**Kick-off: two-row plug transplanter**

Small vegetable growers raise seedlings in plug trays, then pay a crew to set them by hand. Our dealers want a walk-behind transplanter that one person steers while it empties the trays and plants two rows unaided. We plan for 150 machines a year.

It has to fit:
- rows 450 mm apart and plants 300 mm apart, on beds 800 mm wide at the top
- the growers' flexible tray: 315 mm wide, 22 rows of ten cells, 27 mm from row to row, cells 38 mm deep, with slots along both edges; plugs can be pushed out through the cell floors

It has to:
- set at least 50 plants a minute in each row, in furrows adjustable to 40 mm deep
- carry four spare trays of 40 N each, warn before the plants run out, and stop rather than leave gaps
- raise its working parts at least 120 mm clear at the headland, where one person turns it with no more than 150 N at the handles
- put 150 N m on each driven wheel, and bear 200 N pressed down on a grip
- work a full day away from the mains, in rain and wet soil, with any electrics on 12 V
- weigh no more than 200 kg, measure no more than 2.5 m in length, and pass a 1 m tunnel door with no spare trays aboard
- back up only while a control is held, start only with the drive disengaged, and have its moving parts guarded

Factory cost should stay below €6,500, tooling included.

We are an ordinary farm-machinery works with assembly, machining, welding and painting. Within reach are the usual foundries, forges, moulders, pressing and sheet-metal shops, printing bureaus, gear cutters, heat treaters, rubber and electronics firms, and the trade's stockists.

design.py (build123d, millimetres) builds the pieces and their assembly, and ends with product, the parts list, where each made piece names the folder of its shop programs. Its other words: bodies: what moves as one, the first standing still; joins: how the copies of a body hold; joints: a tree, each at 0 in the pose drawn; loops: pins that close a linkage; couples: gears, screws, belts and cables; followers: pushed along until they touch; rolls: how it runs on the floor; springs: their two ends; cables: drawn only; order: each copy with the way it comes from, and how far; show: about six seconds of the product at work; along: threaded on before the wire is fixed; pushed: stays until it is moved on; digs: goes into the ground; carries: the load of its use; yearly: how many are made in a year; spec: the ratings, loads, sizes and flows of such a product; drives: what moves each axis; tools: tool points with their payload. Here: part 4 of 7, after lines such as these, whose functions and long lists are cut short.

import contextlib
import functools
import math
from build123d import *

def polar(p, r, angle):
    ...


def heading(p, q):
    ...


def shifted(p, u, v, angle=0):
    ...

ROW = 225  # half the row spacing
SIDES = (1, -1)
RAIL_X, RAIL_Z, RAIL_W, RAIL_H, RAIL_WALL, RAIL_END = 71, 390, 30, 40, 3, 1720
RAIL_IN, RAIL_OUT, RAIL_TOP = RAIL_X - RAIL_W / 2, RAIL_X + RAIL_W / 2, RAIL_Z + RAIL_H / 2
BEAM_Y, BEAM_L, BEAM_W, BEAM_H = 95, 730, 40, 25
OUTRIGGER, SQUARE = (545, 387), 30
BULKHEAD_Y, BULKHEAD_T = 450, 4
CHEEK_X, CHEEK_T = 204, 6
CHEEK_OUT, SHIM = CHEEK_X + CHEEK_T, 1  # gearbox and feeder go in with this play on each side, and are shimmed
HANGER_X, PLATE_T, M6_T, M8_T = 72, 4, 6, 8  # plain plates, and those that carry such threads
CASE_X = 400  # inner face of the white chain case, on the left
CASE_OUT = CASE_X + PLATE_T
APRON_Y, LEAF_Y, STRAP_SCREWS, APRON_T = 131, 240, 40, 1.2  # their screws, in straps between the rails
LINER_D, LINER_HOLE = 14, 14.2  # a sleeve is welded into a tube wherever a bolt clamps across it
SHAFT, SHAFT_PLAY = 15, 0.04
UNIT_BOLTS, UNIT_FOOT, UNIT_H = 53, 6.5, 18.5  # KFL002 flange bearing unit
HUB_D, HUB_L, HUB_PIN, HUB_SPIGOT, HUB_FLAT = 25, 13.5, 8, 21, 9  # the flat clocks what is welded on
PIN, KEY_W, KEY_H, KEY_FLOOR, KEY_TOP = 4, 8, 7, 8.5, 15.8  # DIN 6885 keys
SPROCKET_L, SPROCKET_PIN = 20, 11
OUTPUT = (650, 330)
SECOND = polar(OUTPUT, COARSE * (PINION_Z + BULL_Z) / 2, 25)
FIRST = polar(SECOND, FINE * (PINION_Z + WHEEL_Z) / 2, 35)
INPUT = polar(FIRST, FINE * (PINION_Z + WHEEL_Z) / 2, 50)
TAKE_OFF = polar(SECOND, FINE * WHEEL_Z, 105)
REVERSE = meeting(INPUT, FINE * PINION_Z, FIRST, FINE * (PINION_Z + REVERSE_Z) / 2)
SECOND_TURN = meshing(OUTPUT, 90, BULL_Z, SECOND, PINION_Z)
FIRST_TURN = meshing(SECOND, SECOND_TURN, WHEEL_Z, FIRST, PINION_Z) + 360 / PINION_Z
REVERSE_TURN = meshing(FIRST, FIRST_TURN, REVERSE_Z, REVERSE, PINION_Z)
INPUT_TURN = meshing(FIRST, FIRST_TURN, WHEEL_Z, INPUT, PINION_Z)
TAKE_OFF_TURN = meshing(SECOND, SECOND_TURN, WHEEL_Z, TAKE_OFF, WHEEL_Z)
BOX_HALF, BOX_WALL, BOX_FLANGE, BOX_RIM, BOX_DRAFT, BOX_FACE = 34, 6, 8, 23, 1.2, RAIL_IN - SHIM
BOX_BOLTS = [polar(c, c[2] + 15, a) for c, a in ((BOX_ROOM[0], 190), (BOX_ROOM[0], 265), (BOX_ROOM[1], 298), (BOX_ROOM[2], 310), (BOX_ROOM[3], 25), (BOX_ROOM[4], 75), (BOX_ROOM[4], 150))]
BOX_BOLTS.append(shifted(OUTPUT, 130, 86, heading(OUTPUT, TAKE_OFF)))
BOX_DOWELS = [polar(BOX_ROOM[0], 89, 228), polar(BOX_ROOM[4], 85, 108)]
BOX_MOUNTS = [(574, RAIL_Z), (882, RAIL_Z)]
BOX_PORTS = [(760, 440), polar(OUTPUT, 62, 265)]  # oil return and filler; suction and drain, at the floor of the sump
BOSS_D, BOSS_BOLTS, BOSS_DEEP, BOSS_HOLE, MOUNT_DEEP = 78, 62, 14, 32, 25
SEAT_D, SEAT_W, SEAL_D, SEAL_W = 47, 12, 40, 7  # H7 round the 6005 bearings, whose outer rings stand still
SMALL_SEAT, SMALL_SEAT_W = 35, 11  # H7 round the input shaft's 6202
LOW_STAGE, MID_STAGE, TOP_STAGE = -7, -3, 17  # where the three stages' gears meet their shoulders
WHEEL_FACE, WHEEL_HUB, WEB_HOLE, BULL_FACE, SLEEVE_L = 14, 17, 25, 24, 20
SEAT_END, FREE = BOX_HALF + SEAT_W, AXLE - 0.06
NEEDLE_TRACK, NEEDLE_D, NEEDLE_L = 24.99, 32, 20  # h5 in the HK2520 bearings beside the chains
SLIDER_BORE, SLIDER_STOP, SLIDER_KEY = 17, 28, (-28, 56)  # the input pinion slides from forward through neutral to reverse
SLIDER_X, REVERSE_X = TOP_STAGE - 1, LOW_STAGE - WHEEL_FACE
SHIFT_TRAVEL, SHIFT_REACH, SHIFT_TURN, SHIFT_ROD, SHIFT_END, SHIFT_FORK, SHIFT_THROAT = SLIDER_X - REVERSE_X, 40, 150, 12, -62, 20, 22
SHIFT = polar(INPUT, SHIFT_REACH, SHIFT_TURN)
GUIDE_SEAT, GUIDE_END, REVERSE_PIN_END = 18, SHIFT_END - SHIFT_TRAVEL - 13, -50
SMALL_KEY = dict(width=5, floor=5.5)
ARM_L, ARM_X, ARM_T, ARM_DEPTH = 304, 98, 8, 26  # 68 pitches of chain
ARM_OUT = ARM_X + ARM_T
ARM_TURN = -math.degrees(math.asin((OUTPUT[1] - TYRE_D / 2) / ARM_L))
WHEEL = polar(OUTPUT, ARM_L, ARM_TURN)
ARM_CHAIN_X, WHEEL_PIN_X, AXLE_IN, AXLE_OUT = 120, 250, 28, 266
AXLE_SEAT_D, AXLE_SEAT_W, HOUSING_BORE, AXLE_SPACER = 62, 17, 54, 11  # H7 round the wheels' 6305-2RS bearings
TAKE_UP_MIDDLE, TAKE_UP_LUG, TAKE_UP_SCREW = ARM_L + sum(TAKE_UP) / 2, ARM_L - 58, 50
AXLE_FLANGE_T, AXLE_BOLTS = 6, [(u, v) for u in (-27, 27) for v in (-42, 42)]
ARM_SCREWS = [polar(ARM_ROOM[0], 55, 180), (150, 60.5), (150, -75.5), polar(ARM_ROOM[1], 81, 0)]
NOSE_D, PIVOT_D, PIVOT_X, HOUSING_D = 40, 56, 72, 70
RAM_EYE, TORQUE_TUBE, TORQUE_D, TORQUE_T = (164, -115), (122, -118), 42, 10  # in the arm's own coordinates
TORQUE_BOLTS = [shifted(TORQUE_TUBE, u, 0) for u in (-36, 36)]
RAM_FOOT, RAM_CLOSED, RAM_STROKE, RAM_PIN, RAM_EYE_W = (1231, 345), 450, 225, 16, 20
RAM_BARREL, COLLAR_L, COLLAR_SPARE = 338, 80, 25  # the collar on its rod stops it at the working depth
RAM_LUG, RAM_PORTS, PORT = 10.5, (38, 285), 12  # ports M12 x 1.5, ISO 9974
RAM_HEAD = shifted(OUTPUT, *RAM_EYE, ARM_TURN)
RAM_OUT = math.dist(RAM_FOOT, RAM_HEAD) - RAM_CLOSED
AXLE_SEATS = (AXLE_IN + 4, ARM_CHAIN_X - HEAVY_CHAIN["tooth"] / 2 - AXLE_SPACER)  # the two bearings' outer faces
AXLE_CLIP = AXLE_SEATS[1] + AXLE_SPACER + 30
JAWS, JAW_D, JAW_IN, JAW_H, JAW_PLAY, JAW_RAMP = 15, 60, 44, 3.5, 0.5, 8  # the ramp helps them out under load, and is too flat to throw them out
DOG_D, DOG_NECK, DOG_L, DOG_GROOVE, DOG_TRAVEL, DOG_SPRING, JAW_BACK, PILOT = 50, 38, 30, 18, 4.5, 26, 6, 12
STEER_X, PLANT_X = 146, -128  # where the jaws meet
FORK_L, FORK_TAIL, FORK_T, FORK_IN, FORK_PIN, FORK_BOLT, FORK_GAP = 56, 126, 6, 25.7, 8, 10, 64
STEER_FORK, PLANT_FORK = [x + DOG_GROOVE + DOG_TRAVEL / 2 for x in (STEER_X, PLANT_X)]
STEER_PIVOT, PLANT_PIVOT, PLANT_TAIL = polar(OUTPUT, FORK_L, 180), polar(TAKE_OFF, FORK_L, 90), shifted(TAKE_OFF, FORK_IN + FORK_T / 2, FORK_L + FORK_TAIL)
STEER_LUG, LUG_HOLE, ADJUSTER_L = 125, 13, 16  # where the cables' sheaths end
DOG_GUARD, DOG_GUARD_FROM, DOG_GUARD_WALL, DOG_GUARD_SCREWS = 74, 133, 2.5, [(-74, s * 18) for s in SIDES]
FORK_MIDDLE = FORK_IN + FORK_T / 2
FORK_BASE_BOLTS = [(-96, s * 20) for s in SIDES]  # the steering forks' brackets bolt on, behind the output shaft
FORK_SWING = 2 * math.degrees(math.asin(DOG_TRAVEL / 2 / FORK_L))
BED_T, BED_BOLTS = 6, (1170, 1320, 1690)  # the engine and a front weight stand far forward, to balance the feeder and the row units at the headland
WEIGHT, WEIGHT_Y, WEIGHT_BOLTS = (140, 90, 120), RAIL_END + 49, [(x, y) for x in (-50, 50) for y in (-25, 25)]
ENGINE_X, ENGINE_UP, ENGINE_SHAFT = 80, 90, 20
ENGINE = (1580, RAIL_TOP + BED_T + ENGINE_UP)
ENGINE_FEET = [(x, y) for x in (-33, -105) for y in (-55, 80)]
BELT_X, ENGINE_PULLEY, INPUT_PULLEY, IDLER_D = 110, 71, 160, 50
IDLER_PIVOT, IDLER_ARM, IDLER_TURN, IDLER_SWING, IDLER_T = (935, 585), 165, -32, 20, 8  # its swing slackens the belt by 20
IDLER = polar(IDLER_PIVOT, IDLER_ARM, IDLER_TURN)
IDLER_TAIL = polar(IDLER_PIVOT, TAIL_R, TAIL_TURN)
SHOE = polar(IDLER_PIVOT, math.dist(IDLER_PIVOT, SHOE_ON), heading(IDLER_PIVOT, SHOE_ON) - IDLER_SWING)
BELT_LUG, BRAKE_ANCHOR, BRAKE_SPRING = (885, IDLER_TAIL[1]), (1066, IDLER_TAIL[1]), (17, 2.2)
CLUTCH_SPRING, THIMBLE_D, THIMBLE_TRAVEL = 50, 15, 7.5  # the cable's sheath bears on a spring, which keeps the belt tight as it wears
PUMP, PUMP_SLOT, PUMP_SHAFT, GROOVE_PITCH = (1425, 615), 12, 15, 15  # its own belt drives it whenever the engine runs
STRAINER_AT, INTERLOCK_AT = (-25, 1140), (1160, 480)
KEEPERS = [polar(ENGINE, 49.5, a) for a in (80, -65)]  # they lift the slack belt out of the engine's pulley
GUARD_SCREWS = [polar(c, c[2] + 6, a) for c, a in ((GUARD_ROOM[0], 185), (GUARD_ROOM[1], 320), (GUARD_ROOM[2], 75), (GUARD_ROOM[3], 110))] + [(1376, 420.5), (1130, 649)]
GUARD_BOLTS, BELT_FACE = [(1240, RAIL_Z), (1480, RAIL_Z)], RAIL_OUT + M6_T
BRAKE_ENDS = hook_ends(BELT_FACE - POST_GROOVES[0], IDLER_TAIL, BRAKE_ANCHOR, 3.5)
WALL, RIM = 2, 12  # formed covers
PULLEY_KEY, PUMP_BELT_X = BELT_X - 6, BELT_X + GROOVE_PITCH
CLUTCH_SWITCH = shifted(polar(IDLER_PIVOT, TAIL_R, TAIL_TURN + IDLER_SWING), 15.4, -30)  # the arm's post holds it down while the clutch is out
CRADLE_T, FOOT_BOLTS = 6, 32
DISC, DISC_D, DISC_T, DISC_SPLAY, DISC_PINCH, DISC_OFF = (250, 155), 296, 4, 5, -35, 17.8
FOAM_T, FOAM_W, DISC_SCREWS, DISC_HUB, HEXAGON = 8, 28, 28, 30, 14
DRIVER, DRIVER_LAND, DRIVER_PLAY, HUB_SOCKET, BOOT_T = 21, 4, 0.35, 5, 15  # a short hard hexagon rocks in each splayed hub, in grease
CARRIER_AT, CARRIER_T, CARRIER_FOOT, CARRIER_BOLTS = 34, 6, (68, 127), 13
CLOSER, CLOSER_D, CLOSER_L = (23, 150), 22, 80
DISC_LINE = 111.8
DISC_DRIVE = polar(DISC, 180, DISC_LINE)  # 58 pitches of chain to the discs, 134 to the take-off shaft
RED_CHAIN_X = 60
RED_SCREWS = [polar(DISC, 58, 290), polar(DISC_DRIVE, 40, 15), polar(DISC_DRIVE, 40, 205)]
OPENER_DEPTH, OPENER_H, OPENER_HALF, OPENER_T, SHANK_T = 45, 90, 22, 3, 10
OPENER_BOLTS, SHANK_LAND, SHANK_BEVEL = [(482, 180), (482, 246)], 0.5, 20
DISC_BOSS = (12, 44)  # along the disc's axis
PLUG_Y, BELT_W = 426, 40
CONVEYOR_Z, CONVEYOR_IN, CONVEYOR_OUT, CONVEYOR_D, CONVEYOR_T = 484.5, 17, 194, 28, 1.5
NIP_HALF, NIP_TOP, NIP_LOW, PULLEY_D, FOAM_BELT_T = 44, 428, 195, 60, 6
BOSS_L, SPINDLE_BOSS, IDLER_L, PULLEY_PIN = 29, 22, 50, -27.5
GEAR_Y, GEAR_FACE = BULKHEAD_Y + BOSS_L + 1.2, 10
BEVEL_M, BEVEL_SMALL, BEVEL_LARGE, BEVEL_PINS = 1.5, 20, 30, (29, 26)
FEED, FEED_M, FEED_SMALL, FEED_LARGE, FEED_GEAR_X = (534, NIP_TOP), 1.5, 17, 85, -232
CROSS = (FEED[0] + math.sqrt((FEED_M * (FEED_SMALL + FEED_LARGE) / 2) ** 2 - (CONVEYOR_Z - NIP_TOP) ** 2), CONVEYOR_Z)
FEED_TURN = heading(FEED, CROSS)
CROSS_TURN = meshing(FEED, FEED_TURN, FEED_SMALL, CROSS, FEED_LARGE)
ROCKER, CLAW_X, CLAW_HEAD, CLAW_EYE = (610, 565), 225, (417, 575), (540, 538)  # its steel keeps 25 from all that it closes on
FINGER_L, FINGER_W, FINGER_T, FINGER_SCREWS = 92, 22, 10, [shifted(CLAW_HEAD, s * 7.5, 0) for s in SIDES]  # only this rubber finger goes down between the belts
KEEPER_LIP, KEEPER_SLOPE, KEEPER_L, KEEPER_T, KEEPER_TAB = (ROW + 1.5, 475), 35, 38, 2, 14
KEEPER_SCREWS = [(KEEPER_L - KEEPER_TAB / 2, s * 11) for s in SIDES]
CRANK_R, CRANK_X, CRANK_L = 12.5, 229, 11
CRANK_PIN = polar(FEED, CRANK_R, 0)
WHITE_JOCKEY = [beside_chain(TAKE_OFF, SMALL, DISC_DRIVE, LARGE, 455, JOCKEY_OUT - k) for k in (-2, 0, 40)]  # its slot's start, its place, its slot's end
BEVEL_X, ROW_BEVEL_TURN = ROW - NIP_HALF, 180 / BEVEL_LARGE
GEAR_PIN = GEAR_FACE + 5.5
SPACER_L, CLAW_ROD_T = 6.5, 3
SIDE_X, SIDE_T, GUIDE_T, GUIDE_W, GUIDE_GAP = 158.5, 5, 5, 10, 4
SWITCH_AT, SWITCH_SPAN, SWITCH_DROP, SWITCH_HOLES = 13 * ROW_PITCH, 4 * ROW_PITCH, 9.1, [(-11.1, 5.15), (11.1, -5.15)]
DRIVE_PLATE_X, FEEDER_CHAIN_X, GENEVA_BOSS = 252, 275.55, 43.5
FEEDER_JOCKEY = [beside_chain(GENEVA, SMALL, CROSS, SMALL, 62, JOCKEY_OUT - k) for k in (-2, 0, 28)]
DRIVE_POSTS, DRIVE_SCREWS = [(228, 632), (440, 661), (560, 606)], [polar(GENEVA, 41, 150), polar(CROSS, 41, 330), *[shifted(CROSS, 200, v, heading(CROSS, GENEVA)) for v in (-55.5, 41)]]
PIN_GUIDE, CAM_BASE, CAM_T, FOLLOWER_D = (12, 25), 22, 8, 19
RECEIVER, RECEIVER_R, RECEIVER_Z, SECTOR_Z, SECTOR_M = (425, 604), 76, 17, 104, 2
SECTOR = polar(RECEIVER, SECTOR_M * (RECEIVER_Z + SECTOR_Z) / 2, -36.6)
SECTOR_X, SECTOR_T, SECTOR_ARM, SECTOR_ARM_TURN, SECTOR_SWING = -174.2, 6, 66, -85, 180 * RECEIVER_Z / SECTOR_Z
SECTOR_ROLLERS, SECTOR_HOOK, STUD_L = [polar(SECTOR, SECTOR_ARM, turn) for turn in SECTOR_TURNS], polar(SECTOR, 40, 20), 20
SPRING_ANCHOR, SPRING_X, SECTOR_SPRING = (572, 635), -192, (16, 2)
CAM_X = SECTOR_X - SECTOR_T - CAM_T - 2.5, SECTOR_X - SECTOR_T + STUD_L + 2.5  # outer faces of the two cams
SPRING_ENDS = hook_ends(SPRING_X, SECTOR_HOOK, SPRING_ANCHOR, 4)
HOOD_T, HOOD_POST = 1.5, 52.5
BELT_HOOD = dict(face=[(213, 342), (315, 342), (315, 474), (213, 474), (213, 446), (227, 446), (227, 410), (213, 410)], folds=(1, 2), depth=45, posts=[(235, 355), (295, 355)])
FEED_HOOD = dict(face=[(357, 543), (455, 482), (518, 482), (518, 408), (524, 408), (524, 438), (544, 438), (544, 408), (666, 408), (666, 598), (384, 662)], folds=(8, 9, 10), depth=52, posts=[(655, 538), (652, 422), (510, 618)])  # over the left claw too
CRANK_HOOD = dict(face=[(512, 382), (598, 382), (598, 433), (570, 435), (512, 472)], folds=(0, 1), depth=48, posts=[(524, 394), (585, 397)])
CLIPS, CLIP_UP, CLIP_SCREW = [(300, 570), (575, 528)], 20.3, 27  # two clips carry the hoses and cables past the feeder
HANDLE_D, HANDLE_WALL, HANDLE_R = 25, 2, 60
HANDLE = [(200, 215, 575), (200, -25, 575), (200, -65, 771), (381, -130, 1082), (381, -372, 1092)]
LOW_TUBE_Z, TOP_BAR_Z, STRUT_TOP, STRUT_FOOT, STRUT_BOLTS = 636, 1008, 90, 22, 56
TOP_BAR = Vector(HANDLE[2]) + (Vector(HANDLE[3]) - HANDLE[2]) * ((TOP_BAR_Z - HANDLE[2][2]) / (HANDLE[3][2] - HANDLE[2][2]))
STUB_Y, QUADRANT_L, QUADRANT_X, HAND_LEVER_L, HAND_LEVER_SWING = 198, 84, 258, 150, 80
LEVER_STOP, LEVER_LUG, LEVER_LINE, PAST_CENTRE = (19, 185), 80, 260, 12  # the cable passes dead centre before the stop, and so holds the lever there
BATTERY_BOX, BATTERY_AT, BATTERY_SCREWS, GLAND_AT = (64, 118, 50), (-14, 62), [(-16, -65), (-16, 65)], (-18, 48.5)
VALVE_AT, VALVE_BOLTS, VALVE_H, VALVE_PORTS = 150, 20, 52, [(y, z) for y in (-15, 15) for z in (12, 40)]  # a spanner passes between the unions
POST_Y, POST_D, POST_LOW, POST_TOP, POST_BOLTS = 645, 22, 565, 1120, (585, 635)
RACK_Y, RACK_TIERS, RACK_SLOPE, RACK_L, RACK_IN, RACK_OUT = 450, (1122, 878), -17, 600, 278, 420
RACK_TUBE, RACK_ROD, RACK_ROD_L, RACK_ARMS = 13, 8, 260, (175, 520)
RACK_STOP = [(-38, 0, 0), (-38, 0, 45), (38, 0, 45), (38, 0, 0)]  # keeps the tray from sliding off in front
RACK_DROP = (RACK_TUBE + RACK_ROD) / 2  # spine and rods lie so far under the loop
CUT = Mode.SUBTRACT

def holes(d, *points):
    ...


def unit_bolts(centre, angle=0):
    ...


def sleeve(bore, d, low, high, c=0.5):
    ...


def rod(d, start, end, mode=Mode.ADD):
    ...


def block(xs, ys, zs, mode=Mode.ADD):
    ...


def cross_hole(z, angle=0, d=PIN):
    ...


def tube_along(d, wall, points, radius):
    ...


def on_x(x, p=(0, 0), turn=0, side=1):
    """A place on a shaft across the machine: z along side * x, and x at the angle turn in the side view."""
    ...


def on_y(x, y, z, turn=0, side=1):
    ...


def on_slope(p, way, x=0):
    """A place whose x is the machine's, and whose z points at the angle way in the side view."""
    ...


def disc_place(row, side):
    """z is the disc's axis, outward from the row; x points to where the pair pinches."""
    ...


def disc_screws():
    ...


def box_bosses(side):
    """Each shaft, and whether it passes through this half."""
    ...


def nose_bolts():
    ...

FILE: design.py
def make_battery_plate():
    with BuildPart() as plate:
        with BuildSketch():
            RectangleRounded(BATTERY_BOX[0] + 4, BATTERY_BOX[1] + 26, 5)
            holes(5.5, *BATTERY_SCREWS)
            holes(12, GLAND_AT)
        extrude(amount=3)
    return plate.part


def make_battery_box():
    w, h, d = BATTERY_BOX
    with BuildPart() as box:
        with BuildSketch():
            RectangleRounded(w, h + 26, 4)
            holes(5.5, *BATTERY_SCREWS)
        extrude(amount=3)
        with BuildSketch():
            RectangleRounded(w, h, 4)
        extrude(amount=d)
        chamfer(box.faces().sort_by(Axis.Z)[-1].edges(), 2)
        block((-29.3, 29.3), (3 - h / 2, h / 2 - 3), (0, 43.4), CUT)
        for s in SIDES:  # ribs that leave room for the terminals
            block((s * 8 - 1, s * 8 + 1), (h / 2 - 17.5, h / 2 - 3), (0, 43.4))
    return box.part


def make_valve_plate():
    with BuildPart() as plate:
        with BuildSketch():
            RectangleRounded(40, 60, 5)
            holes(6.6, (0, -VALVE_BOLTS), (0, VALVE_BOLTS))
        extrude(amount=PLATE_T)
    return plate.part


# ---------------------------------------------------------------- racks
def rack_place(tier):
    return on_slope((RACK_Y, tier), 90 + RACK_SLOPE)


def make_post():
    with BuildPart() as post:
        sleeve(POST_D - 4, POST_D, POST_LOW, POST_TOP, 0)
        for z in POST_BOLTS:
            cross_hole(z, 0, LINER_HOLE)
        for tier in RACK_TIERS:
            rod(RACK_TUBE + 0.2, *[(Pos(0, -POST_Y) * rack_place(tier) * Pos(0, y, -RACK_DROP)).position for y in RACK_ARMS], CUT)
    return post.part


def make_rack_spine():
    half = (RACK_ARMS[1] - RACK_ARMS[0]) / 2
    with BuildPart() as spine:
        sleeve(RACK_TUBE - 3, RACK_TUBE, -half - 12, half + 12, 0)
        for s in SIDES:
            cross_hole(s * half, 0, RACK_ROD + 0.2)
    return spine.part


def rack_loop_points():
    w = RACK_OUT - RACK_IN
    return [(w / 2, RACK_L / 2 + 0.25, 0), (w / 2, RACK_L, 0), (-w / 2, RACK_L, 0), (-w / 2, 0, 0), (w / 2, 0, 0), (w / 2, RACK_L / 2 - 0.25, 0)]


def make_rack_loop():
    with BuildPart() as loop:
        tube_along(RACK_TUBE, 1.5, rack_loop_points(), 30)
    return loop.part


def make_rack_stop():
    with BuildPart() as stop:
        tube_along(6, 0, RACK_STOP, 12)
    return stop.part


# ---------------------------------------------------------------- where each copy stands, what it moves with and when it is put in
PLACES, BODIES, JOINS, STEPS = {}, {"frame": []}, [], [[]]
X, Y, Z, HERE = Vector(1, 0, 0), Vector(0, 1, 0), Vector(0, 0, 1), Location()
HAND = {1: "right", -1: "left"}
OVER = Rot(180, 0, 0)


def up(z):
    return Pos(0, 0, z)


def along(place, axis=Z):
    return (place * Pos(axis)).position - place.position


def toward(angle):
    return Vector(0, *polar((0, 0), 1, angle))


def radial(z, r=0, angle=0):
    """A place on a shaft, z along it, that points outward."""
    return Rot(0, 0, angle) * Plane((r, 0, z), x_dir=Z, z_dir=X).location


def listed(v):
    return [round(c, 4) for c in v]


def copy(name, place, body="frame", **joins):
    """Sets one more copy of a piece in its place, joins it to others, and gives its name."""
    PLACES.setdefault(name, []).append(place)
    label = f"{name}-{len(PLACES[name])}"
    BODIES.setdefault(body, []).append(label)
    JOINS.extend([label, other, kind] for kind, others in joins.items() for other in ([others] if isinstance(others, str) else others))
    return label


def step(labels, way, travel, **more):
    """way is a direction, or a list of straight moves."""
    how = {"path": [listed(v) for v in way]} if isinstance(way, list) else {"from": listed(way), "travel": travel}
    STEPS[-1].append({"put": labels, **(how if any("put" in earlier for earlier in STEPS[-1]) else {}), **more})


def put(name, place, body="frame", way=None, travel=40, **joins):
    label = copy(name, place, body, **joins)
    step([label], along(place) if way is None else way, travel)
    return label


def wind(name, place, body="frame", how="wound", **joins):
    label = copy(name, place, body, **joins)
    STEPS[-1].append({"put": [label], "in_place": how})
    return label


@contextlib.contextmanager
def group(name, way, travel=None, **more):
    STEPS.append([])
    yield
    steps = STEPS.pop()
    STEPS[-1].append({"group": name, "steps": steps})
    step(["@" + name], way, travel, **more)


def screws(kind, d, length, places, body="frame", nut_at=None, travel=None, way=None, nut_way=None):
    """With nut_way, the nuts are slid in from there first."""
    nuts = [copy(f"Nut M{d}", place * up(-nut_at) * OVER, body) for place in places if nut_at]
    if nut_way:
        step(nuts, nut_way, 30)
    labels = [copy(f"{kind} M{d}x{length}", place, body) for place in places]
    step(labels, way or along(places[0]), travel or length + 2)
    if nuts and not nut_way:
        step(nuts, -along(places[0]), length - nut_at + 2)
    return labels


bolts = functools.partial(screws, "Bolt")


def shoulder_screw(d, length, place, body="frame", wall=None, way=None):
    """wall is the thickness of the plate, behind which a nut locks it."""
    put(f"Shoulder screw {d}x{length}", place, body, way, length + d + 4)
    if wall:
        put(f"Nut M{d - 2}", place * up(-wall) * OVER, body, travel=d + 4 - wall)


def line(tube, length, *places):
    for place in places:
        put(f"Liner {length}", place, travel=length + 2, weld=tube)


def at(place, points, z=0):
    return [place * Pos(*p, z) for p in points]


def pin(length, place, body, holds, z, angle=0, **more):
    """A spring pin across the hub at place."""
    label = copy(f"Spring pin 4x{length}", place * radial(z, 0, angle), body, press=holds)
    step([label], along(place * radial(z, 0, angle)), length + 10, **more)


def key(length, place, low, body, shaft, angle=0, width=KEY_W, floor=KEY_FLOOR):
    return put(f"Key {width}x{min(width, KEY_H)}x{length}", place * radial(low + length / 2, floor, angle), body, travel=10, press=shaft)


def bearing(size, place, inner, outer, way, travel, on=(), within=()):
    rings = copy(f"Bearing {size} inner ring", place, inner, press=on), copy(f"Bearing {size} outer ring", place, outer, press=within)
    step(list(rings), way, travel)
    return rings


def flange_unit(x, centre, side, body, turn=0, angle=0, kind="Flange", wall=None, way=None):
    place = on_x(x, centre, angle, side)
    step([copy(f"{kind} unit housing", place), copy(f"{kind} unit ring", on_x(x, centre, turn, side), body)], way or side * X, 25)
    screws("Cap screw", 6, 20 if wall else 14, at(place, unit_bolts((0, 0)), UNIT_FOOT), nut_at=wall and wall + UNIT_FOOT)
    return on_x(x, centre, turn, side)


def lock(rings, body, radius=(SHAFT - SHAFT_PLAY) / 2):
    for ring in rings:
        put("Set screw M4x4", ring * radial(15.7, radius + 4), body, travel=8)


def hubbed(name, place, hub_place, body, way, travel=60):
    """A plate that is welded to a hub."""
    with group(f"{name} {len(PLACES.get(name, [])) + 1}", way, travel):
        plate = put(name, place, body)
        return put("Hub", hub_place, body, weld=plate)


ROW_UNITS = [(s, k, f"{HAND[s]} {'outer' if k == s else 'inner'}") for s in SIDES for k in SIDES]
SIDE_PLACE, CLAMPS, BULKHEAD_FRONT = on_x(0), {}, BULKHEAD_Y + BULKHEAD_T
QUADRANTS = {
    "main lever": on_x(QUADRANT_X, (TOP_BAR.Y + QUADRANT_L, TOP_BAR_Z)),
    "planting lever": on_x(-QUADRANT_X, polar((STUB_Y, HANDLE[0][2]), QUADRANT_L, 165), 165, -1),
}
LUGS = {  # z points along the cable's sheath
    **{f"{HAND[s]} fork": Plane((s * STEER_LUG, BULKHEAD_FRONT, OUTPUT[1] + FORK_MIDDLE), x_dir=s * Z, z_dir=-s * X).location for s in SIDES},
    "idler arm": Plane((RAIL_OUT, *BELT_LUG), x_dir=Z, z_dir=-Y).location,
    **{name: place * Rot(0, 0, LEVER_LINE) * Plane((LEVER_LUG, 0, M8_T), x_dir=Y, z_dir=X).location for name, place in QUADRANTS.items()},
}
THIMBLE_PLACE = LUGS["idler arm"] * Pos(0, LUG_HOLE, M8_T / 2)
KEEPER_PLACES = [Pos(0, PLUG_Y) * Rot(0, 0, 180 * (s < 0)) * Pos(KEEPER_LIP[0], 0, KEEPER_LIP[1]) * Rot(0, -KEEPER_SLOPE, 0) for s in SIDES]
ADJUSTERS = {
    **{name: place * Pos(0, LUG_HOLE, M8_T / 2) for name, place in LUGS.items()},
    "idler arm": THIMBLE_PLACE * up(CLUTCH_SPRING + 12),
    "planting fork": on_x(-CHEEK_OUT, PLANT_TAIL, 0, -1),
    "shift rail": on_x(GUIDE_END, SHIFT, 0, -1),
}
YOKES = {  # each clutch fork's pivot: y toward the dog, z toward the long plate; and the way along x that frees the dog
    **{HAND[s]: (Pos(s * STEER_FORK, *STEER_PIVOT), s) for s in SIDES},
    "planting": (on_slope(PLANT_PIVOT, 0, PLANT_FORK), 1),
}


def fit_adjuster(*names, body="frame"):
    for name in names:
        put("Cable adjuster", ADJUSTERS[name], body, travel=11)


def fork_straps(name):
    """The places of the two lugs between which a fork turns."""
    place = YOKES[name][0]
    return [place * up(k * (FORK_GAP + M8_T) / 2) * Rot(0, 180 * (place.position.X < 0), 0) for k in SIDES]


def shims(places):
    for place in places:
        put("Shim 8", place, way=Z, travel=35)


def hooked(name, ends, way):
    run = ends[1] - ends[0]
    put(name, Plane(ends[0], x_dir=X.cross(run), z_dir=run).location, way=way)


def fit_hood(name, hood, place, flip, way, travel):
    put(name, place, way=way, travel=travel)
    bolts(8, 12, at(place, [(u, flip * v) for u, v in hood["posts"]]))


def weld_frame():
    middle = RAIL_TOP - BEAM_H / 2
    beam = put("Beam", on_x(0, (BEAM_Y, middle)))
    line(beam, BEAM_H, *[Pos(s * x, BEAM_Y, middle) for s in SIDES for x in (STRUT_BOLTS, ROW - FOOT_BOLTS, ROW + FOOT_BOLTS)])
    rails = [put("Rail", on_y(s * RAIL_X, BEAM_Y + BEAM_W / 2, RAIL_Z, 180), weld=beam) for s in SIDES]
    for s, rail in zip(SIDES, rails):
        line(rail, RAIL_W, *[on_x(s * RAIL_X, p, 0, s) for p in BOX_MOUNTS + GUARD_BOLTS])
        line(rail, RAIL_H, *[Pos(s * RAIL_X, y, RAIL_Z) for y in BED_BOLTS])
    for y in (APRON_Y, LEAF_Y):
        put("Rail strap", Pos(0, y, RAIL_TOP), weld=rails)
    bulkhead = put("Bulkhead", Pos(0, BULKHEAD_Y, 0), way=Z, travel=320, weld=rails)
    for s, rail in zip(SIDES, rails):
        outrigger = put("Outrigger", on_x(s * RAIL_OUT, OUTRIGGER, 90, s), weld=rail)
        cheek = put("Cheek", Pos(s * (CHEEK_X + CHEEK_T / 2) - CHEEK_T / 2, 0, 0), way=Y, travel=300, weld=[outrigger, bulkhead])
        put("Hanger", Pos(s * (HANGER_X + PLATE_T / 2) - PLATE_T / 2, 0, 0), way=-Z, weld=rail)
        for x, z in ((CONVEYOR_IN, CONVEYOR_Z), (ROW - NIP_HALF, NIP_TOP), (ROW + NIP_HALF, NIP_TOP)):
            put("Spindle boss", on_y(s * x, BULKHEAD_Y, z), way=-Y, weld=bulkhead)
        for x, z in BELT_HOOD["posts"]:
            put("Hood post", on_y(s * x, BULKHEAD_FRONT, z), weld=bulkhead)
        put("Opener lug", Pos(min(s * CHEEK_OUT, s * (ROW - SHANK_T / 2)), 0, 0), way=s * X, travel=120, weld=[cheek, bulkhead])
        put("Cable lug", LUGS[f"{HAND[s]} fork"], way=Y, weld=bulkhead)
        put("Keeper tab", KEEPER_PLACES[s < 0], way=-Y, weld=bulkhead)
        for name, p in [("Cheek post", DRIVE_POSTS[2])] * (s > 0) + [("Hood post", p) for p in (CRANK_HOOD if s > 0 else FEED_HOOD)["posts"]]:
            put(name, on_x(s * CHEEK_OUT, p, 0, s), weld=cheek)
    stay = put("Stay", on_x(-CHEEK_OUT, OUTRIGGER, 90, -1), weld=cheek)
    put("Stay plate", Pos(-CASE_X, 0, 0), way=-X, weld=stay)
    put("Shaft guard", on_x(-CHEEK_OUT, TAKE_OFF, 0, -1), weld=cheek)
    put("Case bracket", HERE, way=-Z, weld=beam)
    step([copy("Fork strap", place, weld=cheek) for place in fork_straps("planting")], X, 40)
    fit_adjuster("right fork", "left fork", "planting fork")
    for s in SIDES:
        put("Bush 15x17x12", on_x(s * CHEEK_OUT, ROCKER, 0, s), press=f"Cheek-{1 + (s < 0)}")
    for k, boss in enumerate(PLACES["Spindle boss"]):
        for end in (OVER, up(BOSS_L)):
            put("Bush 12x14x12", boss * end, press=f"Spindle boss-{k + 1}")


def fit_conveyors():
    for s, k, name in ROW_UNITS:
        x, body, turn = s * ROW + k * NIP_HALF, f"{name} pulley", 180 * (s < 0) + 180 / NIP_HALF * (k == s)
        gear = put("Belt gear", on_y(x, GEAR_Y, NIP_TOP, turn), body, k * X, 45)
        with group(body, -Y, 140):
            place = on_y(x, PLUG_Y, NIP_TOP, turn)
            spindle = put("Outer spindle" if k == s else "Inner spindle", place, body)
            pin(24, place, body, [put("Belt pulley", place, body, -Y, 60), spindle], PULLEY_PIN)
        pin(24, on_y(x, GEAR_Y, NIP_TOP, turn), body, [gear, spindle], GEAR_PIN, 180 * (k != s))
        if k != s:
            bevel = put("Bevel pinion", on_y(x, FEED[0], NIP_TOP, turn, -1), body, Y)
            pin(24, on_y(x, FEED[0], NIP_TOP, turn, -1), body, [bevel, spindle], BEVEL_PINS[0], 180)
        fit_idler("Belt idler", x, NIP_LOW, f"{name} idler", IDLER_L)
        wind("Vertical belt", on_y(x, PLUG_Y, NIP_LOW, 90))
    for s in SIDES:
        x, body = s * CONVEYOR_IN, f"{HAND[s]} conveyor"
        roller = put("Conveyor roller", on_y(x, PLUG_Y, CONVEYOR_Z, 180), body, -Y, 150)
        gear = put("Conveyor gear", on_y(x, GEAR_Y, CONVEYOR_Z, 180), body, travel=100)
        pin(24, on_y(x, GEAR_Y, CONVEYOR_Z, 180), body, [gear, roller], GEAR_PIN, 180 * (s > 0))
        if s > 0:
            bevel = put("Bevel pinion", on_y(x, CROSS[0], CONVEYOR_Z, 180, -1), body, Y)
            pin(24, on_y(x, CROSS[0], CONVEYOR_Z, 180, -1), body, [bevel, roller], BEVEL_PINS[0], 180)
        fit_idler("Conveyor idler", s * CONVEYOR_OUT, CONVEYOR_Z, f"{body} idler", IDLER_L)
        wind("Conveyor belt", on_y(x, PLUG_Y, CONVEYOR_Z, 180 * (s < 0)))


def fit_roller(name, place, foot, wall, body, length):
    """A roller on a stud that slides in a slot; z of foot points into the plate."""
    stud = put(f"Roller stud {length}", foot, way=-along(foot))
    screws("Flange bolt", 6, 16, [foot * up(wall)])
    put(name, place, body, -along(foot), length + 6)
    put("Circlip 15", foot * up(-length - 0.05) * OVER, travel=8, snap=stud)


def fit_idler(name, x, z, body, length):
    foot = on_y(x, BULKHEAD_Y, z)
    fit_roller(name, on_y(x, PLUG_Y, z) if length == IDLER_L else foot * OVER, foot, BULKHEAD_T, body, length)


def fit_feed_shafts():
    outer = SECTOR_X - SECTOR_T
    bosses = on_x(outer, SECTOR_ROLLERS[0], 0, -1), on_x(outer + STUD_L, SECTOR_ROLLERS[1])
    with group("sector", [X * 14, toward(heading(SECTOR, RECEIVER)) * 200]):
        plate = put("Sector", on_x(outer, SECTOR), "sector")
        put("Pivot sleeve", on_x(SECTOR_X, SECTOR, 0, -1), "sector", weld=plate)
        step([copy("Follower boss", place, "sector", weld=plate) for place in bosses], X, 10)
        put("Cam follower", bosses[0], "sector")
        shoulder_screw(10, 30, on_x(-CHEEK_X, SECTOR))
        hooked("Sector spring", SPRING_ENDS, -X)
        shoulder_screw(8, 16, on_x(outer, SECTOR_HOOK, 0, -1), "sector", SECTOR_T)
    put("Nut M8", on_x(-CHEEK_OUT, SECTOR, 0, -1), travel=10)
    put("Cam follower", bosses[1], "sector", travel=22)
    shoulder_screw(8, 16, on_x(-CHEEK_X, SPRING_ANCHOR), wall=CHEEK_T)
    body, rings = "feed shaft", [flange_unit(s * CHEEK_OUT, FEED, s, "feed shaft", 90, way=[s * X * 25, Y * 25, s * X * 200]) for s in SIDES]
    bevels = [on_x(s * BEVEL_X, FEED, ROW_BEVEL_TURN, -s) for s in SIDES]
    wheels = [put("Bevel wheel", place, body) for place in bevels]
    pinion, crank = on_x(FEED_GEAR_X, FEED, FEED_TURN, -1), on_x(CRANK_X, FEED)
    disc = put("Crank", crank, body, Z)
    shaft = put("Feed shaft", SIDE_PLACE * Pos(*FEED), body, -X, 720)
    lock(rings, body)
    for place, wheel in zip(bevels, wheels):
        pin(24, place, body, [wheel, shaft], BEVEL_PINS[1])
    pin(20, pinion, body, [put("Feed pinion", pinion, body, travel=230), shaft], GEAR_PIN)
    pin(30, crank, body, [disc, shaft], CRANK_L / 2, 90)

    shaft = put("Rocker shaft", SIDE_PLACE * Pos(*ROCKER), "claws", X, 480)
    for s in SIDES:
        hub = on_x(s * CLAW_X, ROCKER, 0, -s)
        with group(f"{HAND[s]} claw", s * X, 20):
            boss = put("Hub", hub, "claws", weld=put("Claw", Pos(s * (CLAW_X + PLATE_T / 2) - PLATE_T / 2, 0, 0), "claws"))
            put("Claw finger", on_x(s * CLAW_X - FINGER_T * (s > 0), CLAW_HEAD), "claws", -s * X)
            seats = [on_x(s * (CLAW_X - FINGER_T), p, 0, -s) for p in FINGER_SCREWS]
            step([copy("Washer M5", seat, "claws") for seat in seats], -s * X, 10)
            bolts(5, 16, [seat * up(1) for seat in seats], "claws")
        pin(24, hub, "claws", [boss, shaft], HUB_PIN)
    for place in KEEPER_PLACES:
        put("Plug keeper", place, travel=10)
        bolts(4, 8, at(place, KEEPER_SCREWS, KEEPER_T))

    body, rings = "conveyor shaft", [flange_unit(s * CHEEK_OUT, CROSS, s, "conveyor shaft", 90) for s in SIDES]
    bevel, gear = on_x(CONVEYOR_IN, CROSS, ROW_BEVEL_TURN), on_x(FEED_GEAR_X, CROSS, CROSS_TURN, -1)
    wheel = put("Bevel wheel", bevel, body)
    hubs = [on_x(x + CAM_T, CROSS) for x in CAM_X]
    cams = [hubbed(name, hub * up(-CAM_T), hub, body, toward(-25), 150) for name, hub in zip(("Lifting cam", "Stripping cam"), hubs)]
    shaft = put("Conveyor shaft", SIDE_PLACE * Pos(*CROSS), body, X, 560)
    lock(rings, body)
    pin(24, bevel, body, [wheel, shaft], BEVEL_PINS[1])
    for hub, cam in zip(hubs, cams):
        pin(24, hub, body, [cam, shaft], HUB_PIN)
    put("Feed gear", gear, body)
    put("Shear rivet", gear * radial(GEAR_PIN, 15), body)  # AlMg5, in double shear: it gives way at 40 N m if the feeder jams, and so guards the feed, conveyor and timing gears

    crank_pin = on_x(CRANK_X + CRANK_L, CRANK_PIN, heading(CRANK_PIN, CLAW_EYE))
    put("Claw rod", crank_pin * up(0.2), "claw rod")
    put("Spacer", crank_pin * up(CLAW_ROD_T + 0.4), body="feed shaft")
    shoulder_screw(8, 10, crank_pin, "feed shaft")
    shoulder_screw(8, 16, on_x(CLAW_X + PLATE_T, CLAW_EYE), "claws", PLATE_T)
    for s in SIDES:
        fit_hood(f"{HAND[s].capitalize()} belt hood", BELT_HOOD, on_y(0, BULKHEAD_FRONT + HOOD_POST + HOOD_T, 0, 180 * (s < 0)), -s, s * X, 110)
    fit_hood("Crank hood", CRANK_HOOD, on_x(CHEEK_OUT + HOOD_POST + HOOD_T), 1, X, 60)

def fit_discs():
    for s, k, name in ROW_UNITS:
        fit_idler("Closing roller", s * ROW + k * CLOSER[0], CLOSER[1], f"{name} closing roller", CLOSER_L)
    for s, k, name in ROW_UNITS:
        place, body = disc_place(s * ROW, k), f"{name} disc"
        with group(body, -Y, 420):
            carrier = put("Disc carrier", place * (up(CARRIER_AT) if k > 0 else up(CARRIER_AT + CARRIER_T) * OVER))
            put("Carrier foot", on_y(s * ROW + k * CARRIER_FOOT[0], BULKHEAD_Y - M8_T / 2, CARRIER_FOOT[1], 180 * (k < 0)), weld=carrier)
            boss = put("Disc boss", place * up(DISC_BOSS[0]), weld=carrier)
            put("Bush 30x34x26", place * up(DISC_BOSS[0]) * OVER, press=boss)
            with group(f"{body} on its hub", -along(place), 60):
                hub = put("Disc hub", place, body)
                disc = put("Planting disc", place, body, travel=55)
                put("Foam rim", place * OVER, body, glue=disc)
                put("Disc backing", place * up(DISC_T), body, travel=55)
                bolts(5, 12, at(place, disc_screws(), DISC_T + 2), body)
            put("Circlip 30", place * up(DISC_BOSS[1] + 0.25), body, snap=hub)
            put("Foam seal", place * up(HUB_SOCKET), body, travel=50, press=hub)
            with group(f"{body} driver", -along(place), 25):
                axis = on_x(s * ROW + k * DISC_OFF, DISC, DISC_PINCH, k)
                driver = put("Disc driver", axis, "hexagon shaft")
                put("Foam boot", axis * up(0.1 - DISC_OFF), "hexagon shaft", glue=driver)
        bolts(8, 12, [on_y(s * ROW + k * CARRIER_FOOT[0], BULKHEAD_FRONT, CARRIER_FOOT[1] + v * CARRIER_BOLTS) for v in SIDES])
    for s in SIDES:
        with group(f"{HAND[s]} opener", -Z, 320):
            blade = put("Opener shank", on_x(s * ROW), f"{HAND[s]} opener")
            for k in SIDES:
                put("Opener wing", Pos(s * ROW, 0, OPENER_H / 2) * Rot(0, 180 * (k < 0), 0), f"{HAND[s]} opener", k * X, weld=blade)
        CLAMPS[s] = screws("Flange bolt", 8, 20, [on_x(s * (ROW + SHANK_T / 2), p, 0, s) for p in OPENER_BOLTS])[0]
    rings = [flange_unit(s * (HANGER_X + PLATE_T), DISC, s, "hexagon shaft", DISC_PINCH, kind="Hexagon") for s in SIDES]
    ring = flange_unit(HANGER_X + PLATE_T, DISC_DRIVE, 1, "disc countershaft", 0, DISC_LINE)
    large, small = on_x(RED_CHAIN_X, DISC, DISC_PINCH, -1), on_x(RED_CHAIN_X, DISC_DRIVE, 0, -1)
    wheel, pinion = put("Sprocket 25 hexagon", large, "hexagon shaft"), put("Sprocket 15", small, "disc countershaft")
    wind("Disc chain", on_x(RED_CHAIN_X), how="opened")
    aside = {put("Red chain cover", on_x(HANGER_X, side=-1)): [-45, 0, 0]}
    pin(30, large, "hexagon shaft", [wheel, put("Hexagon shaft", on_x(0, DISC, DISC_PINCH), "hexagon shaft", X, 560)], SPROCKET_PIN, aside=aside)
    pin(30, small, "disc countershaft", [pinion, put("Disc countershaft", on_x(0, DISC_DRIVE), "disc countershaft", -X, 200)], SPROCKET_PIN, aside=aside)
    lock(rings, "hexagon shaft", HEXAGON / 2)
    lock([ring], "disc countershaft")
    bolts(5, 8, [on_x(HANGER_X - WALL, p, 0, -1) for p in RED_SCREWS], travel=45)


GEAR_SHAFTS = {"input shaft": on_x(0, INPUT, INPUT_TURN), "first shaft": on_x(0, FIRST, FIRST_TURN), "second shaft": on_x(0, SECOND, SECOND_TURN), "take-off shaft": on_x(0, TAKE_OFF, TAKE_OFF_TURN), "output shaft": on_x(0, OUTPUT, 90)}
FORWARD_SWITCH = on_x(BOX_FACE, SHIFT)  # the shift rail's end holds it open in forward gear only


def fit_dog(place, body, shaft_body, shaft, inward=False):
    """Keys, dog, spring, washer and circlip; z of place runs from the jaws to the circlip."""
    way, parts = along(place), [("Dog", 0, body), ("Dog spring", DOG_L, shaft_body), ("Spring seat", DOG_L + DOG_SPRING, shaft_body)]
    if inward:
        put("Circlip 25", place * up(DOG_L + DOG_SPRING + 2.05), shaft_body, -way, 75, snap=shaft)
        parts, way = parts[::-1], -way
    for name, z, part_body in parts:
        for angle in (0, 180) * (name == "Dog"):
            key(40, place, 2, shaft_body, shaft, angle)
        put(name, place * up(z), part_body, way, 80)
    if not inward:
        put("Circlip 25", place * up(DOG_L + DOG_SPRING + 2.05), shaft_body, travel=10, snap=shaft)


def fit_fork(name):
    """Welds a fork, and presses its two pins in."""
    (pivot, lean), body = YOKES[name], f"{name} fork"
    place = pivot * Rot(0, 0, lean * FORK_SWING / 2)
    hub = put("Fork sleeve", place * up(-FORK_IN - FORK_T), body)
    for part, s in (("Fork", 1), ("Fork jaw", -1)):
        plate = put(part, place * up(s * FORK_MIDDLE - FORK_T / 2), body, s * along(place), 10, weld=hub)
        put("Dowel 8x12", place * Pos(0, FORK_L, s * (FORK_IN + FORK_T - 12)) * Rot(0, 180 * (s < 0), 0), body, travel=14, press=plate)


def build_gear_shaft(body):
    """A shaft with its wheels, and a bearing pressed on each end."""
    place = GEAR_SHAFTS[body]
    shaft = put(body.capitalize(), place, body)
    if body == "input shaft":
        key(SLIDER_KEY[1], place, SLIDER_KEY[0], body, shaft, **SMALL_KEY)
        put("Sliding pinion", place * up(SLIDER_X), "sliding pinion", -X, 80)
    if body in ("output shaft", "first shaft"):
        key(25, place, 1 - BOX_HALF, body, shaft)
        put("Bull gear" if body == "output shaft" else "Reverse gear", place * up(LOW_STAGE) * OVER, body, travel=220, press=shaft)
    if body == "take-off shaft":
        put("Shim ring", place * up(MID_STAGE - 1.1), body, travel=55)
        with group("take-off gear", X, 55):
            put("Freewheel", place * up(MID_STAGE + 1), body, travel=40, press=put("Take-off gear", place * up(MID_STAGE), body))
        put("Shim ring", place * up(BOX_HALF - 1), body, travel=20)
    if body in ("first shaft", "second shaft"):
        stage = TOP_STAGE if body == "first shaft" else MID_STAGE
        key(16, place, stage + 0.5, body, shaft)
        put("Gear 63", place * up(stage), body, travel=55, press=shaft)
        if stage == MID_STAGE:
            put("Spacer sleeve", place * up(stage + WHEEL_HUB), body)
    size, wide = (6202, SMALL_SEAT_W) if body == "input shaft" else (6005, SEAT_W)
    centre = tuple(place.position)[1:]
    bearing(6005, on_x(BOX_HALF, centre, 90), body, "frame", X, 190, shaft)
    bearing(size, on_x(-BOX_HALF - wide, centre, 90), body, "frame", -X, 190, shaft)


def build_gear_train():
    """The shafts are laid into mesh one after the other, on a fixture."""
    for body, way in (("output shaft", Z), ("second shaft", toward(heading(OUTPUT, SECOND))), ("first shaft", toward(heading(SECOND, FIRST))), ("take-off shaft", toward(heading(SECOND, TAKE_OFF)))):
        with group(body, way, 150):
            build_gear_shaft(body)
    with group("reverse idler", toward(heading(FIRST, REVERSE)), 80):
        put("Reverse pin", on_x(REVERSE_PIN_END, REVERSE, 0, -1))
        with group("bushed idler", -X, 50):
            idler = put("Reverse idler", on_x(REVERSE_X, REVERSE, REVERSE_TURN), "reverse idler")
            for x, s in ((LOW_STAGE, 1), (1.2 - BOX_HALF, -1)):
                put("Bush 15x17x12", on_x(x, REVERSE, 0, s), "reverse idler", travel=15, press=idler)
    with group("input shaft", toward(heading(FIRST, INPUT)), 80):
        build_gear_shaft("input shaft")
        with group("shift rail", toward(SHIFT_TURN), 30):
            rail = put("Shift rail", on_x(0, SHIFT), "shift rail")
            put("Shift fork", on_x(SLIDER_X + WHEEL_FACE / 2, INPUT, SHIFT_TURN), "shift rail", weld=rail)


def build_gearbox():
    def seal(side, half):
        for centre, through in box_bosses(side):
            if through:
                put("Shaft seal", on_x(side * (SEAT_END + SEAL_W), centre, 0, -side), press=half)

    right = put("Right gearbox half", SIDE_PLACE)
    seal(1, right)
    step([copy("Dowel 6x16", on_x(-BOX_FLANGE, p), press=right) for p in BOX_DOWELS], -X, 10)
    with group("gear train", -X, 280):
        build_gear_train()
    with group("left gearbox half", -X, 230):
        left = put("Left gearbox half", SIDE_PLACE)
        seal(-1, left)
        put("Shift guide", on_x(0, SHIFT), way=-X, travel=25, press=left)
        fit_adjuster("shift rail")
    screws("Cap screw", 6, 16, [on_x(-BOX_FLANGE, p, 0, -1) for p in BOX_BOLTS])
    screws("Flange bolt", 6, 16, [on_x(-BOX_FACE, REVERSE, 0, -1)])
    for s in SIDES:
        with group(f"{HAND[s]} nose", s * X, 170):
            nose = put("Nose", on_x(s * BOX_FACE, OUTPUT, 0, s))
            put("Needle bearing", on_x(s * (ARM_OUT - NEEDLE_L - 1), OUTPUT, 0, s), travel=25, press=nose)
        screws("Cap screw", 6, 16, [on_x(s * (BOX_FACE + 8), p, 0, s) for p in nose_bolts()])
    fit_dog(GEAR_SHAFTS["take-off shaft"] * up(PLANT_X), "planting dog", "take-off shaft", "Take-off shaft-1", True)
    for s, name, port in zip((-1, 1), ("Breather", "Drain plug"), BOX_PORTS):
        put(name, on_x(s * BOX_FACE, port, 0, s), travel=12)
    put("Forward switch", FORWARD_SWITCH, travel=25)


PUMP_PLACE = on_x(RAIL_OUT, PUMP, 90, -1)
STRAINER_PLACE = on_y(*STRAINER_AT, RAIL_TOP + BED_T + CLIP_UP)
ARM_PLACE = on_x(0, OUTPUT, ARM_TURN)
RAM_PLACE = Plane((0, *RAM_FOOT), x_dir=toward(heading(RAM_FOOT, RAM_HEAD)), z_dir=toward(heading(RAM_FOOT, RAM_HEAD) - 90)).location
COLLAR_PLACE = RAM_PLACE * radial(0, RAM_BARREL)
BANJOS = {
    "return": on_x(BOX_FACE, BOX_PORTS[0], 75),
    "sump": on_x(-BOX_FACE, BOX_PORTS[1], 0, -1),
    **{name: PUMP_PLACE * Plane((s * 24, 20, 52), x_dir=-Y, z_dir=s * X).location for name, s in (("pressure", 1), ("suction", -1))},
    "raise": RAM_PLACE * Pos(RAM_PORTS[0], 0, 31),
    "lower": RAM_PLACE * Pos(RAM_PORTS[1], 0, 31) * Rot(0, 0, 180),
}
CLUTCH_SWITCH_PLACE, INTERLOCK_PLACE = on_x(RAIL_OUT - 10.3, CLUTCH_SWITCH, 90), on_x(RAIL_OUT, INTERLOCK_AT, 90, -1)
ENGINE_PLACE = Pos(ENGINE_X, ENGINE[0], RAIL_TOP + BED_T)


def fit_travel():
    with group("gearbox", Y, 900):
        build_gearbox()
    for s in SIDES:
        shims(on_x(s * BOX_FACE, p, 0, s) for p in BOX_MOUNTS)
        bolts(8, 50, [on_x(s * RAIL_OUT, p, 0, s) for p in BOX_MOUNTS])
    put("Banjo", BANJOS["return"], travel=12)
    put("Suction banjo", BANJOS["sump"], travel=14)
    for s in SIDES:
        hand, arm, axle = HAND[s], on_x(s * (ARM_X + ARM_T / 2) - ARM_T / 2, OUTPUT, ARM_TURN), on_x(0, WHEEL, 0, s)
        wheel, (low, high) = f"{hand} wheel", AXLE_SEATS
        with group(f"{hand} arm", s * X, 200):
            plate = put("Arm plate", arm, "wheel arms")
            boss = put("Arm boss", on_x(s * PIVOT_X, OUTPUT, 0, s), "wheel arms", weld=plate)
            lug = ARM_PLACE * Plane((TAKE_UP_LUG, 0, s * ARM_X), x_dir=s * Y, z_dir=-X).location
            put("Take-up lug", lug, "wheel arms", -s * X, weld=plate)
            with group(f"{hand} axle housing", -s * X, 20):
                housing = put("Axle housing", axle, "wheel arms")
                put("Axle flange", on_x(s * (ARM_X - AXLE_FLANGE_T / 2) - AXLE_FLANGE_T / 2, WHEEL, ARM_TURN), "wheel arms", s * X, 20, weld=housing)
            screws("Flange bolt", 8, 12, [on_x(s * (ARM_X - AXLE_FLANGE_T), shifted(OUTPUT, TAKE_UP_MIDDLE + u, v, ARM_TURN), 0, -s) for u, v in AXLE_BOLTS], "wheel arms")
            put("Nut M8", lug * Pos(0, LUG_HOLE, M8_T / 2), "wheel arms", travel=10)
            bolts(8, TAKE_UP_SCREW, [lug * Pos(0, LUG_HOLE, TAKE_UP_LUG - ARM_L + HOUSING_D / 2 + TAKE_UP_SCREW)], "wheel arms")
            put("Bush 40x44x26", on_x(s * PIVOT_X, OUTPUT, 0, -s), "wheel arms", press=boss)
            with group(f"{hand} axle", s * X, 90):
                shaft = put("Wheel axle", axle, wheel)
                bearing(6305, axle * up(high - AXLE_SEAT_W), wheel, "wheel arms", s * X, 190, shaft)
            bearing(6305, axle * up(low), wheel, "wheel arms", -s * X, 30, shaft)
            put("Circlip 25", axle * up(low - 1.25), wheel, -s * X, 10, snap=shaft)
            put("Axle spacer", axle * up(high), wheel, travel=180)
            key(25, axle, ARM_CHAIN_X - 1, wheel, shaft)
            sprocket_hub = put("Wheel sprocket", axle * up(ARM_CHAIN_X), wheel, travel=160)
            put("Circlip 25", axle * up(AXLE_CLIP + 0.05), wheel, travel=130, snap=shaft)
        put("Shim ring", on_x(s * (ARM_OUT + 0.1), OUTPUT, 0, s), "output shaft", travel=115)
        with group(f"{hand} clutch sprocket", s * X, 115):
            sprocket = put("Clutch sprocket", on_x(s * ARM_CHAIN_X, OUTPUT, 90, s), f"{hand} clutch sprocket")
            put("Plain bush", on_x(s * (ARM_OUT + 4), OUTPUT, 0, s), f"{hand} clutch sprocket", press=sprocket)
        put("Circlip 25", on_x(s * (STEER_X - JAW_H + 0.15), OUTPUT, 0, s), "output shaft", travel=75, snap="Output shaft-1")
        wind("Wheel chain", on_x(s * ARM_CHAIN_X), "wheel arms", "opened")
        cover = on_x(s * ARM_OUT, OUTPUT, ARM_TURN, s)
        put("Arm cover" if s > 0 else "Left arm cover", cover, "wheel arms", travel=170)
        bolts(5, 8, at(cover, [(u, s * v) for u, v in ARM_SCREWS], WALL), "wheel arms")
        put("Axle seal", axle * up(ARM_OUT + ARM_DEPTH), wheel, travel=140, press=sprocket_hub)
        fit_dog(on_x(s * STEER_X, OUTPUT, 90, s), f"{hand} dog", "output shaft", "Output shaft-1")
    with group("torque tube", -Z, 120):
        axis = ARM_PLACE * Pos(*TORQUE_TUBE)
        tube = put("Torque tube", axis, "wheel arms")
        for s in SIDES:
            put("Ram lug", axis * up(s * (RAM_LUG + 3) - 3), "wheel arms", s * X, 90, weld=tube)
            put("Torque flange", axis * up(s * (ARM_X - TORQUE_T / 2) - TORQUE_T / 2), "wheel arms", s * X, weld=tube)
    for s in SIDES:
        bolts(10, 20, [on_x(s * ARM_OUT, shifted(OUTPUT, *p, ARM_TURN), 0, s) for p in TORQUE_BOLTS], "wheel arms")
    for s in SIDES:
        hand, pivot, base = HAND[s], YOKES[HAND[s]][0], on_x(s * (CHEEK_X - M8_T), OUTPUT, 0, s)
        with group(f"{hand} fork in its bracket", toward(260), 100, turn={"at": [0, *OUTPUT], "axis": [1, 0, 0], "angle": 80}):
            plate = put("Fork base", base)
            step([copy("Fork lug", place, weld=plate) for place in fork_straps(hand)], -s * X, 20)
            with group(f"{hand} fork", -s * X, 50):
                fit_fork(hand)
            shoulder_screw(10, 80, pivot * up(FORK_GAP / 2 + M8_T) * OVER)
            put("Nut M8", pivot * up(FORK_GAP / 2 + M8_T), travel=15)
        bolts(8, 16, at(base, FORK_BASE_BOLTS, M8_T + CHEEK_T))
        guard = on_x(s * DOG_GUARD_FROM, OUTPUT, 0, s)
        put("Dog guard", guard, travel=85)
        bolts(5, 8, at(guard, DOG_GUARD_SCREWS, CHEEK_OUT - DOG_GUARD_FROM + DOG_GUARD_WALL))
    with group("planting fork", Z, 200):
        fit_fork("planting")
    pivot = YOKES["planting"][0] * up(-FORK_GAP / 2 - M8_T)
    shoulder_screw(10, 80, pivot)
    put("Nut M8", pivot * OVER, travel=15)
    with group("engine bed", Z, 150):
        bed = put("Engine bed", up(RAIL_TOP))
        for s in SIDES:
            put("Ram foot", Pos(s * (RAM_LUG + 3) - 3, 0, 0), way=-Z, weld=bed)
        put("Bumper", up(RAIL_TOP - HANDLE_D / 2), way=-Z, weld=bed)
        put("Front weight", Pos(0, WEIGHT_Y, RAIL_TOP), way=-Z)
        bolts(8, 25, at(Pos(0, WEIGHT_Y, RAIL_TOP), WEIGHT_BOLTS, BED_T))
        clip = Pos(STRAINER_AT[0], STRAINER_AT[1] + 22, RAIL_TOP + BED_T)
        with group("strainer", Z, 20):
            put("Strainer", STRAINER_PLACE, way=-Y, travel=90, clamp=put("P-clip", clip))
        bolts(6, 16, [clip * Pos(CLIP_SCREW, 0, 2.2)], nut_at=BED_T + 2.2)
    bolts(8, 55, [Pos(s * RAIL_X, y, RAIL_TOP + BED_T) for s in SIDES for y in BED_BOLTS], nut_at=BED_T + RAIL_H)
    with group("cylinder", -along(RAM_PLACE), 120):
        step([copy("Cylinder barrel", RAM_PLACE, "cylinder"), copy("Cylinder rod", RAM_PLACE * Pos(RAM_OUT, 0, 0), "cylinder rod"), copy("Depth collar", COLLAR_PLACE, "depth collar")], Z, 0)
        put("Restrictor banjo", BANJOS["raise"], "cylinder", travel=12)
        put("Banjo", BANJOS["lower"], "cylinder", travel=12)
    for p, body in ((RAM_FOOT, "frame"), (RAM_HEAD, "wheel arms")):
        clevis = put("Clevis pin", on_x(RAM_LUG + 6, p), body)
        put("Circlip 16", on_x(RAM_LUG + 6 - 33.35, p, 0, -1), body, travel=8, snap=clevis)
    step([*(copy(name, ENGINE_PLACE) for name in ("Engine", "Engine covers", "Fuel tank")), copy("Engine shaft", on_x(ENGINE_X, ENGINE), "engine shaft")], Z, 100)
    for way, feet in ((-Y, ENGINE_FEET[::2]), (Y, ENGINE_FEET[1::2])):
        screws("Flange bolt", 8, 30, [place * OVER for place in at(ENGINE_PLACE, feet, -BED_T)], nut_at=12 + BED_T, nut_way=way)


def fit_belt():
    face = BELT_FACE
    with group("belt plate", X, 60):
        plate = put("Belt plate", Pos(RAIL_OUT, 0, 0))
        put("Thimble lug", LUGS["idler arm"], way=-X, weld=plate)
        put("Spring post", on_x(face, BRAKE_ANCHOR, 0, -1), weld=plate)
        put("Clutch spring", THIMBLE_PLACE, way=-X)
        thimble = put("Thimble", THIMBLE_PLACE, "thimble", travel=75)
        put("Circlip 15", THIMBLE_PLACE * up(-M8_T - THIMBLE_TRAVEL) * OVER, "thimble", travel=8, snap=thimble)
        fit_adjuster("idler arm", body="thimble")
        with group("idler arm", X, 45):
            arm = put("Idler arm", Pos(face + 0.5, 0, 0), "idler arm")
            put("Pivot sleeve", on_x(face + 0.2, IDLER_PIVOT), "idler arm", weld=arm)
            put("Spring post", on_x(face + 0.5 + IDLER_T, IDLER_TAIL, 0, -1), "idler arm", weld=arm)
            put("Brake shoe", on_x(BELT_X, SHOE), "idler arm", weld=arm)
        shoulder_screw(10, 30, on_x(face, IDLER_PIVOT), wall=M6_T)
        for p in KEEPERS:
            shoulder_screw(10, 16, on_x(face, p), wall=M6_T)
        put("Clutch switch", CLUTCH_SWITCH_PLACE, way=-X)
        screws("Cap screw", 3, 14, [place * OVER for place in at(CLUTCH_SWITCH_PLACE, SWITCH_HOLES)])
        put("Start interlock", INTERLOCK_PLACE)
        bolts(5, 8, [INTERLOCK_PLACE * up(3)])
        hooked("Brake spring", BRAKE_ENDS, -X)
        with group("pump", -X, 60):
            step([copy("Pump", PUMP_PLACE), copy("Pump rotor", PUMP_PLACE, "pump shaft")], Z, 0)
            key(25, PUMP_PLACE, RAIL_OUT - PUMP_BELT_X - 6, "pump shaft", "Pump rotor-1", width=5, floor=4.5)
            put("Suction banjo", BANJOS["suction"], travel=14)
            put("Banjo", BANJOS["pressure"], travel=12)
        screws("Cap screw", 6, 20, at(PUMP_PLACE, [(s * BOSS_BOLTS / 2, 0) for s in SIDES], 8), nut_at=8 + M6_T)
    bolts(8, 45, [on_x(face, p) for p in GUARD_BOLTS], nut_at=M6_T + RAIL_W)
    key(25, GEAR_SHAFTS["input shaft"], PULLEY_KEY, "input shaft", "Input shaft-1")
    key(25, on_x(ENGINE_X, ENGINE), 25.5, "engine shaft", "Engine shaft-1", width=5, floor=7)
    for name, place, body, bore, z in (("Input pulley", on_x(BELT_X, INPUT, INPUT_TURN), "input shaft", FREE, 15.5), ("Engine pulley", on_x(BELT_X, ENGINE), "engine shaft", ENGINE_SHAFT, GROOVE_PITCH), ("Pump pulley", PUMP_PLACE * up(RAIL_OUT - PUMP_BELT_X), "pump shaft", PUMP_SHAFT - 0.02, 15.5)):
        put(name, place, body, X)
        put("Set screw M6x10", place * radial(z, bore / 2 + 10, 90), body, travel=15)
    step([copy("Idler hub", on_x(BELT_X, IDLER), "idler arm"), copy("Idler wheel", on_x(BELT_X, IDLER), "idler wheel")], X, 30)
    bolts(8, 25, [on_x(BELT_X + 7.5, IDLER)], "idler arm")
    wind("V-belt", on_x(BELT_X))
    wind("Pump belt", on_x(PUMP_BELT_X))
    put("Belt guard", on_x(face), travel=60)
    bolts(5, 8, [on_x(face + WALL, p) for p in GUARD_SCREWS])
    for s in SIDES:
        place, body = on_x(s * ROW, WHEEL, 0, s), f"{HAND[s]} wheel"
        step([copy("Rim", place, body), copy("Tyre", place, body)], s * X, 100)
        bolts(8, 45, [place * radial(WHEEL_PIN_X - ROW, 17)], body, 34)


JOCKEYS = {"white jockey": on_x(-CASE_OUT, WHITE_JOCKEY[1]), "feeder jockey": on_x(DRIVE_PLATE_X + SIDE_T, FEEDER_JOCKEY[1], 0, -1)}
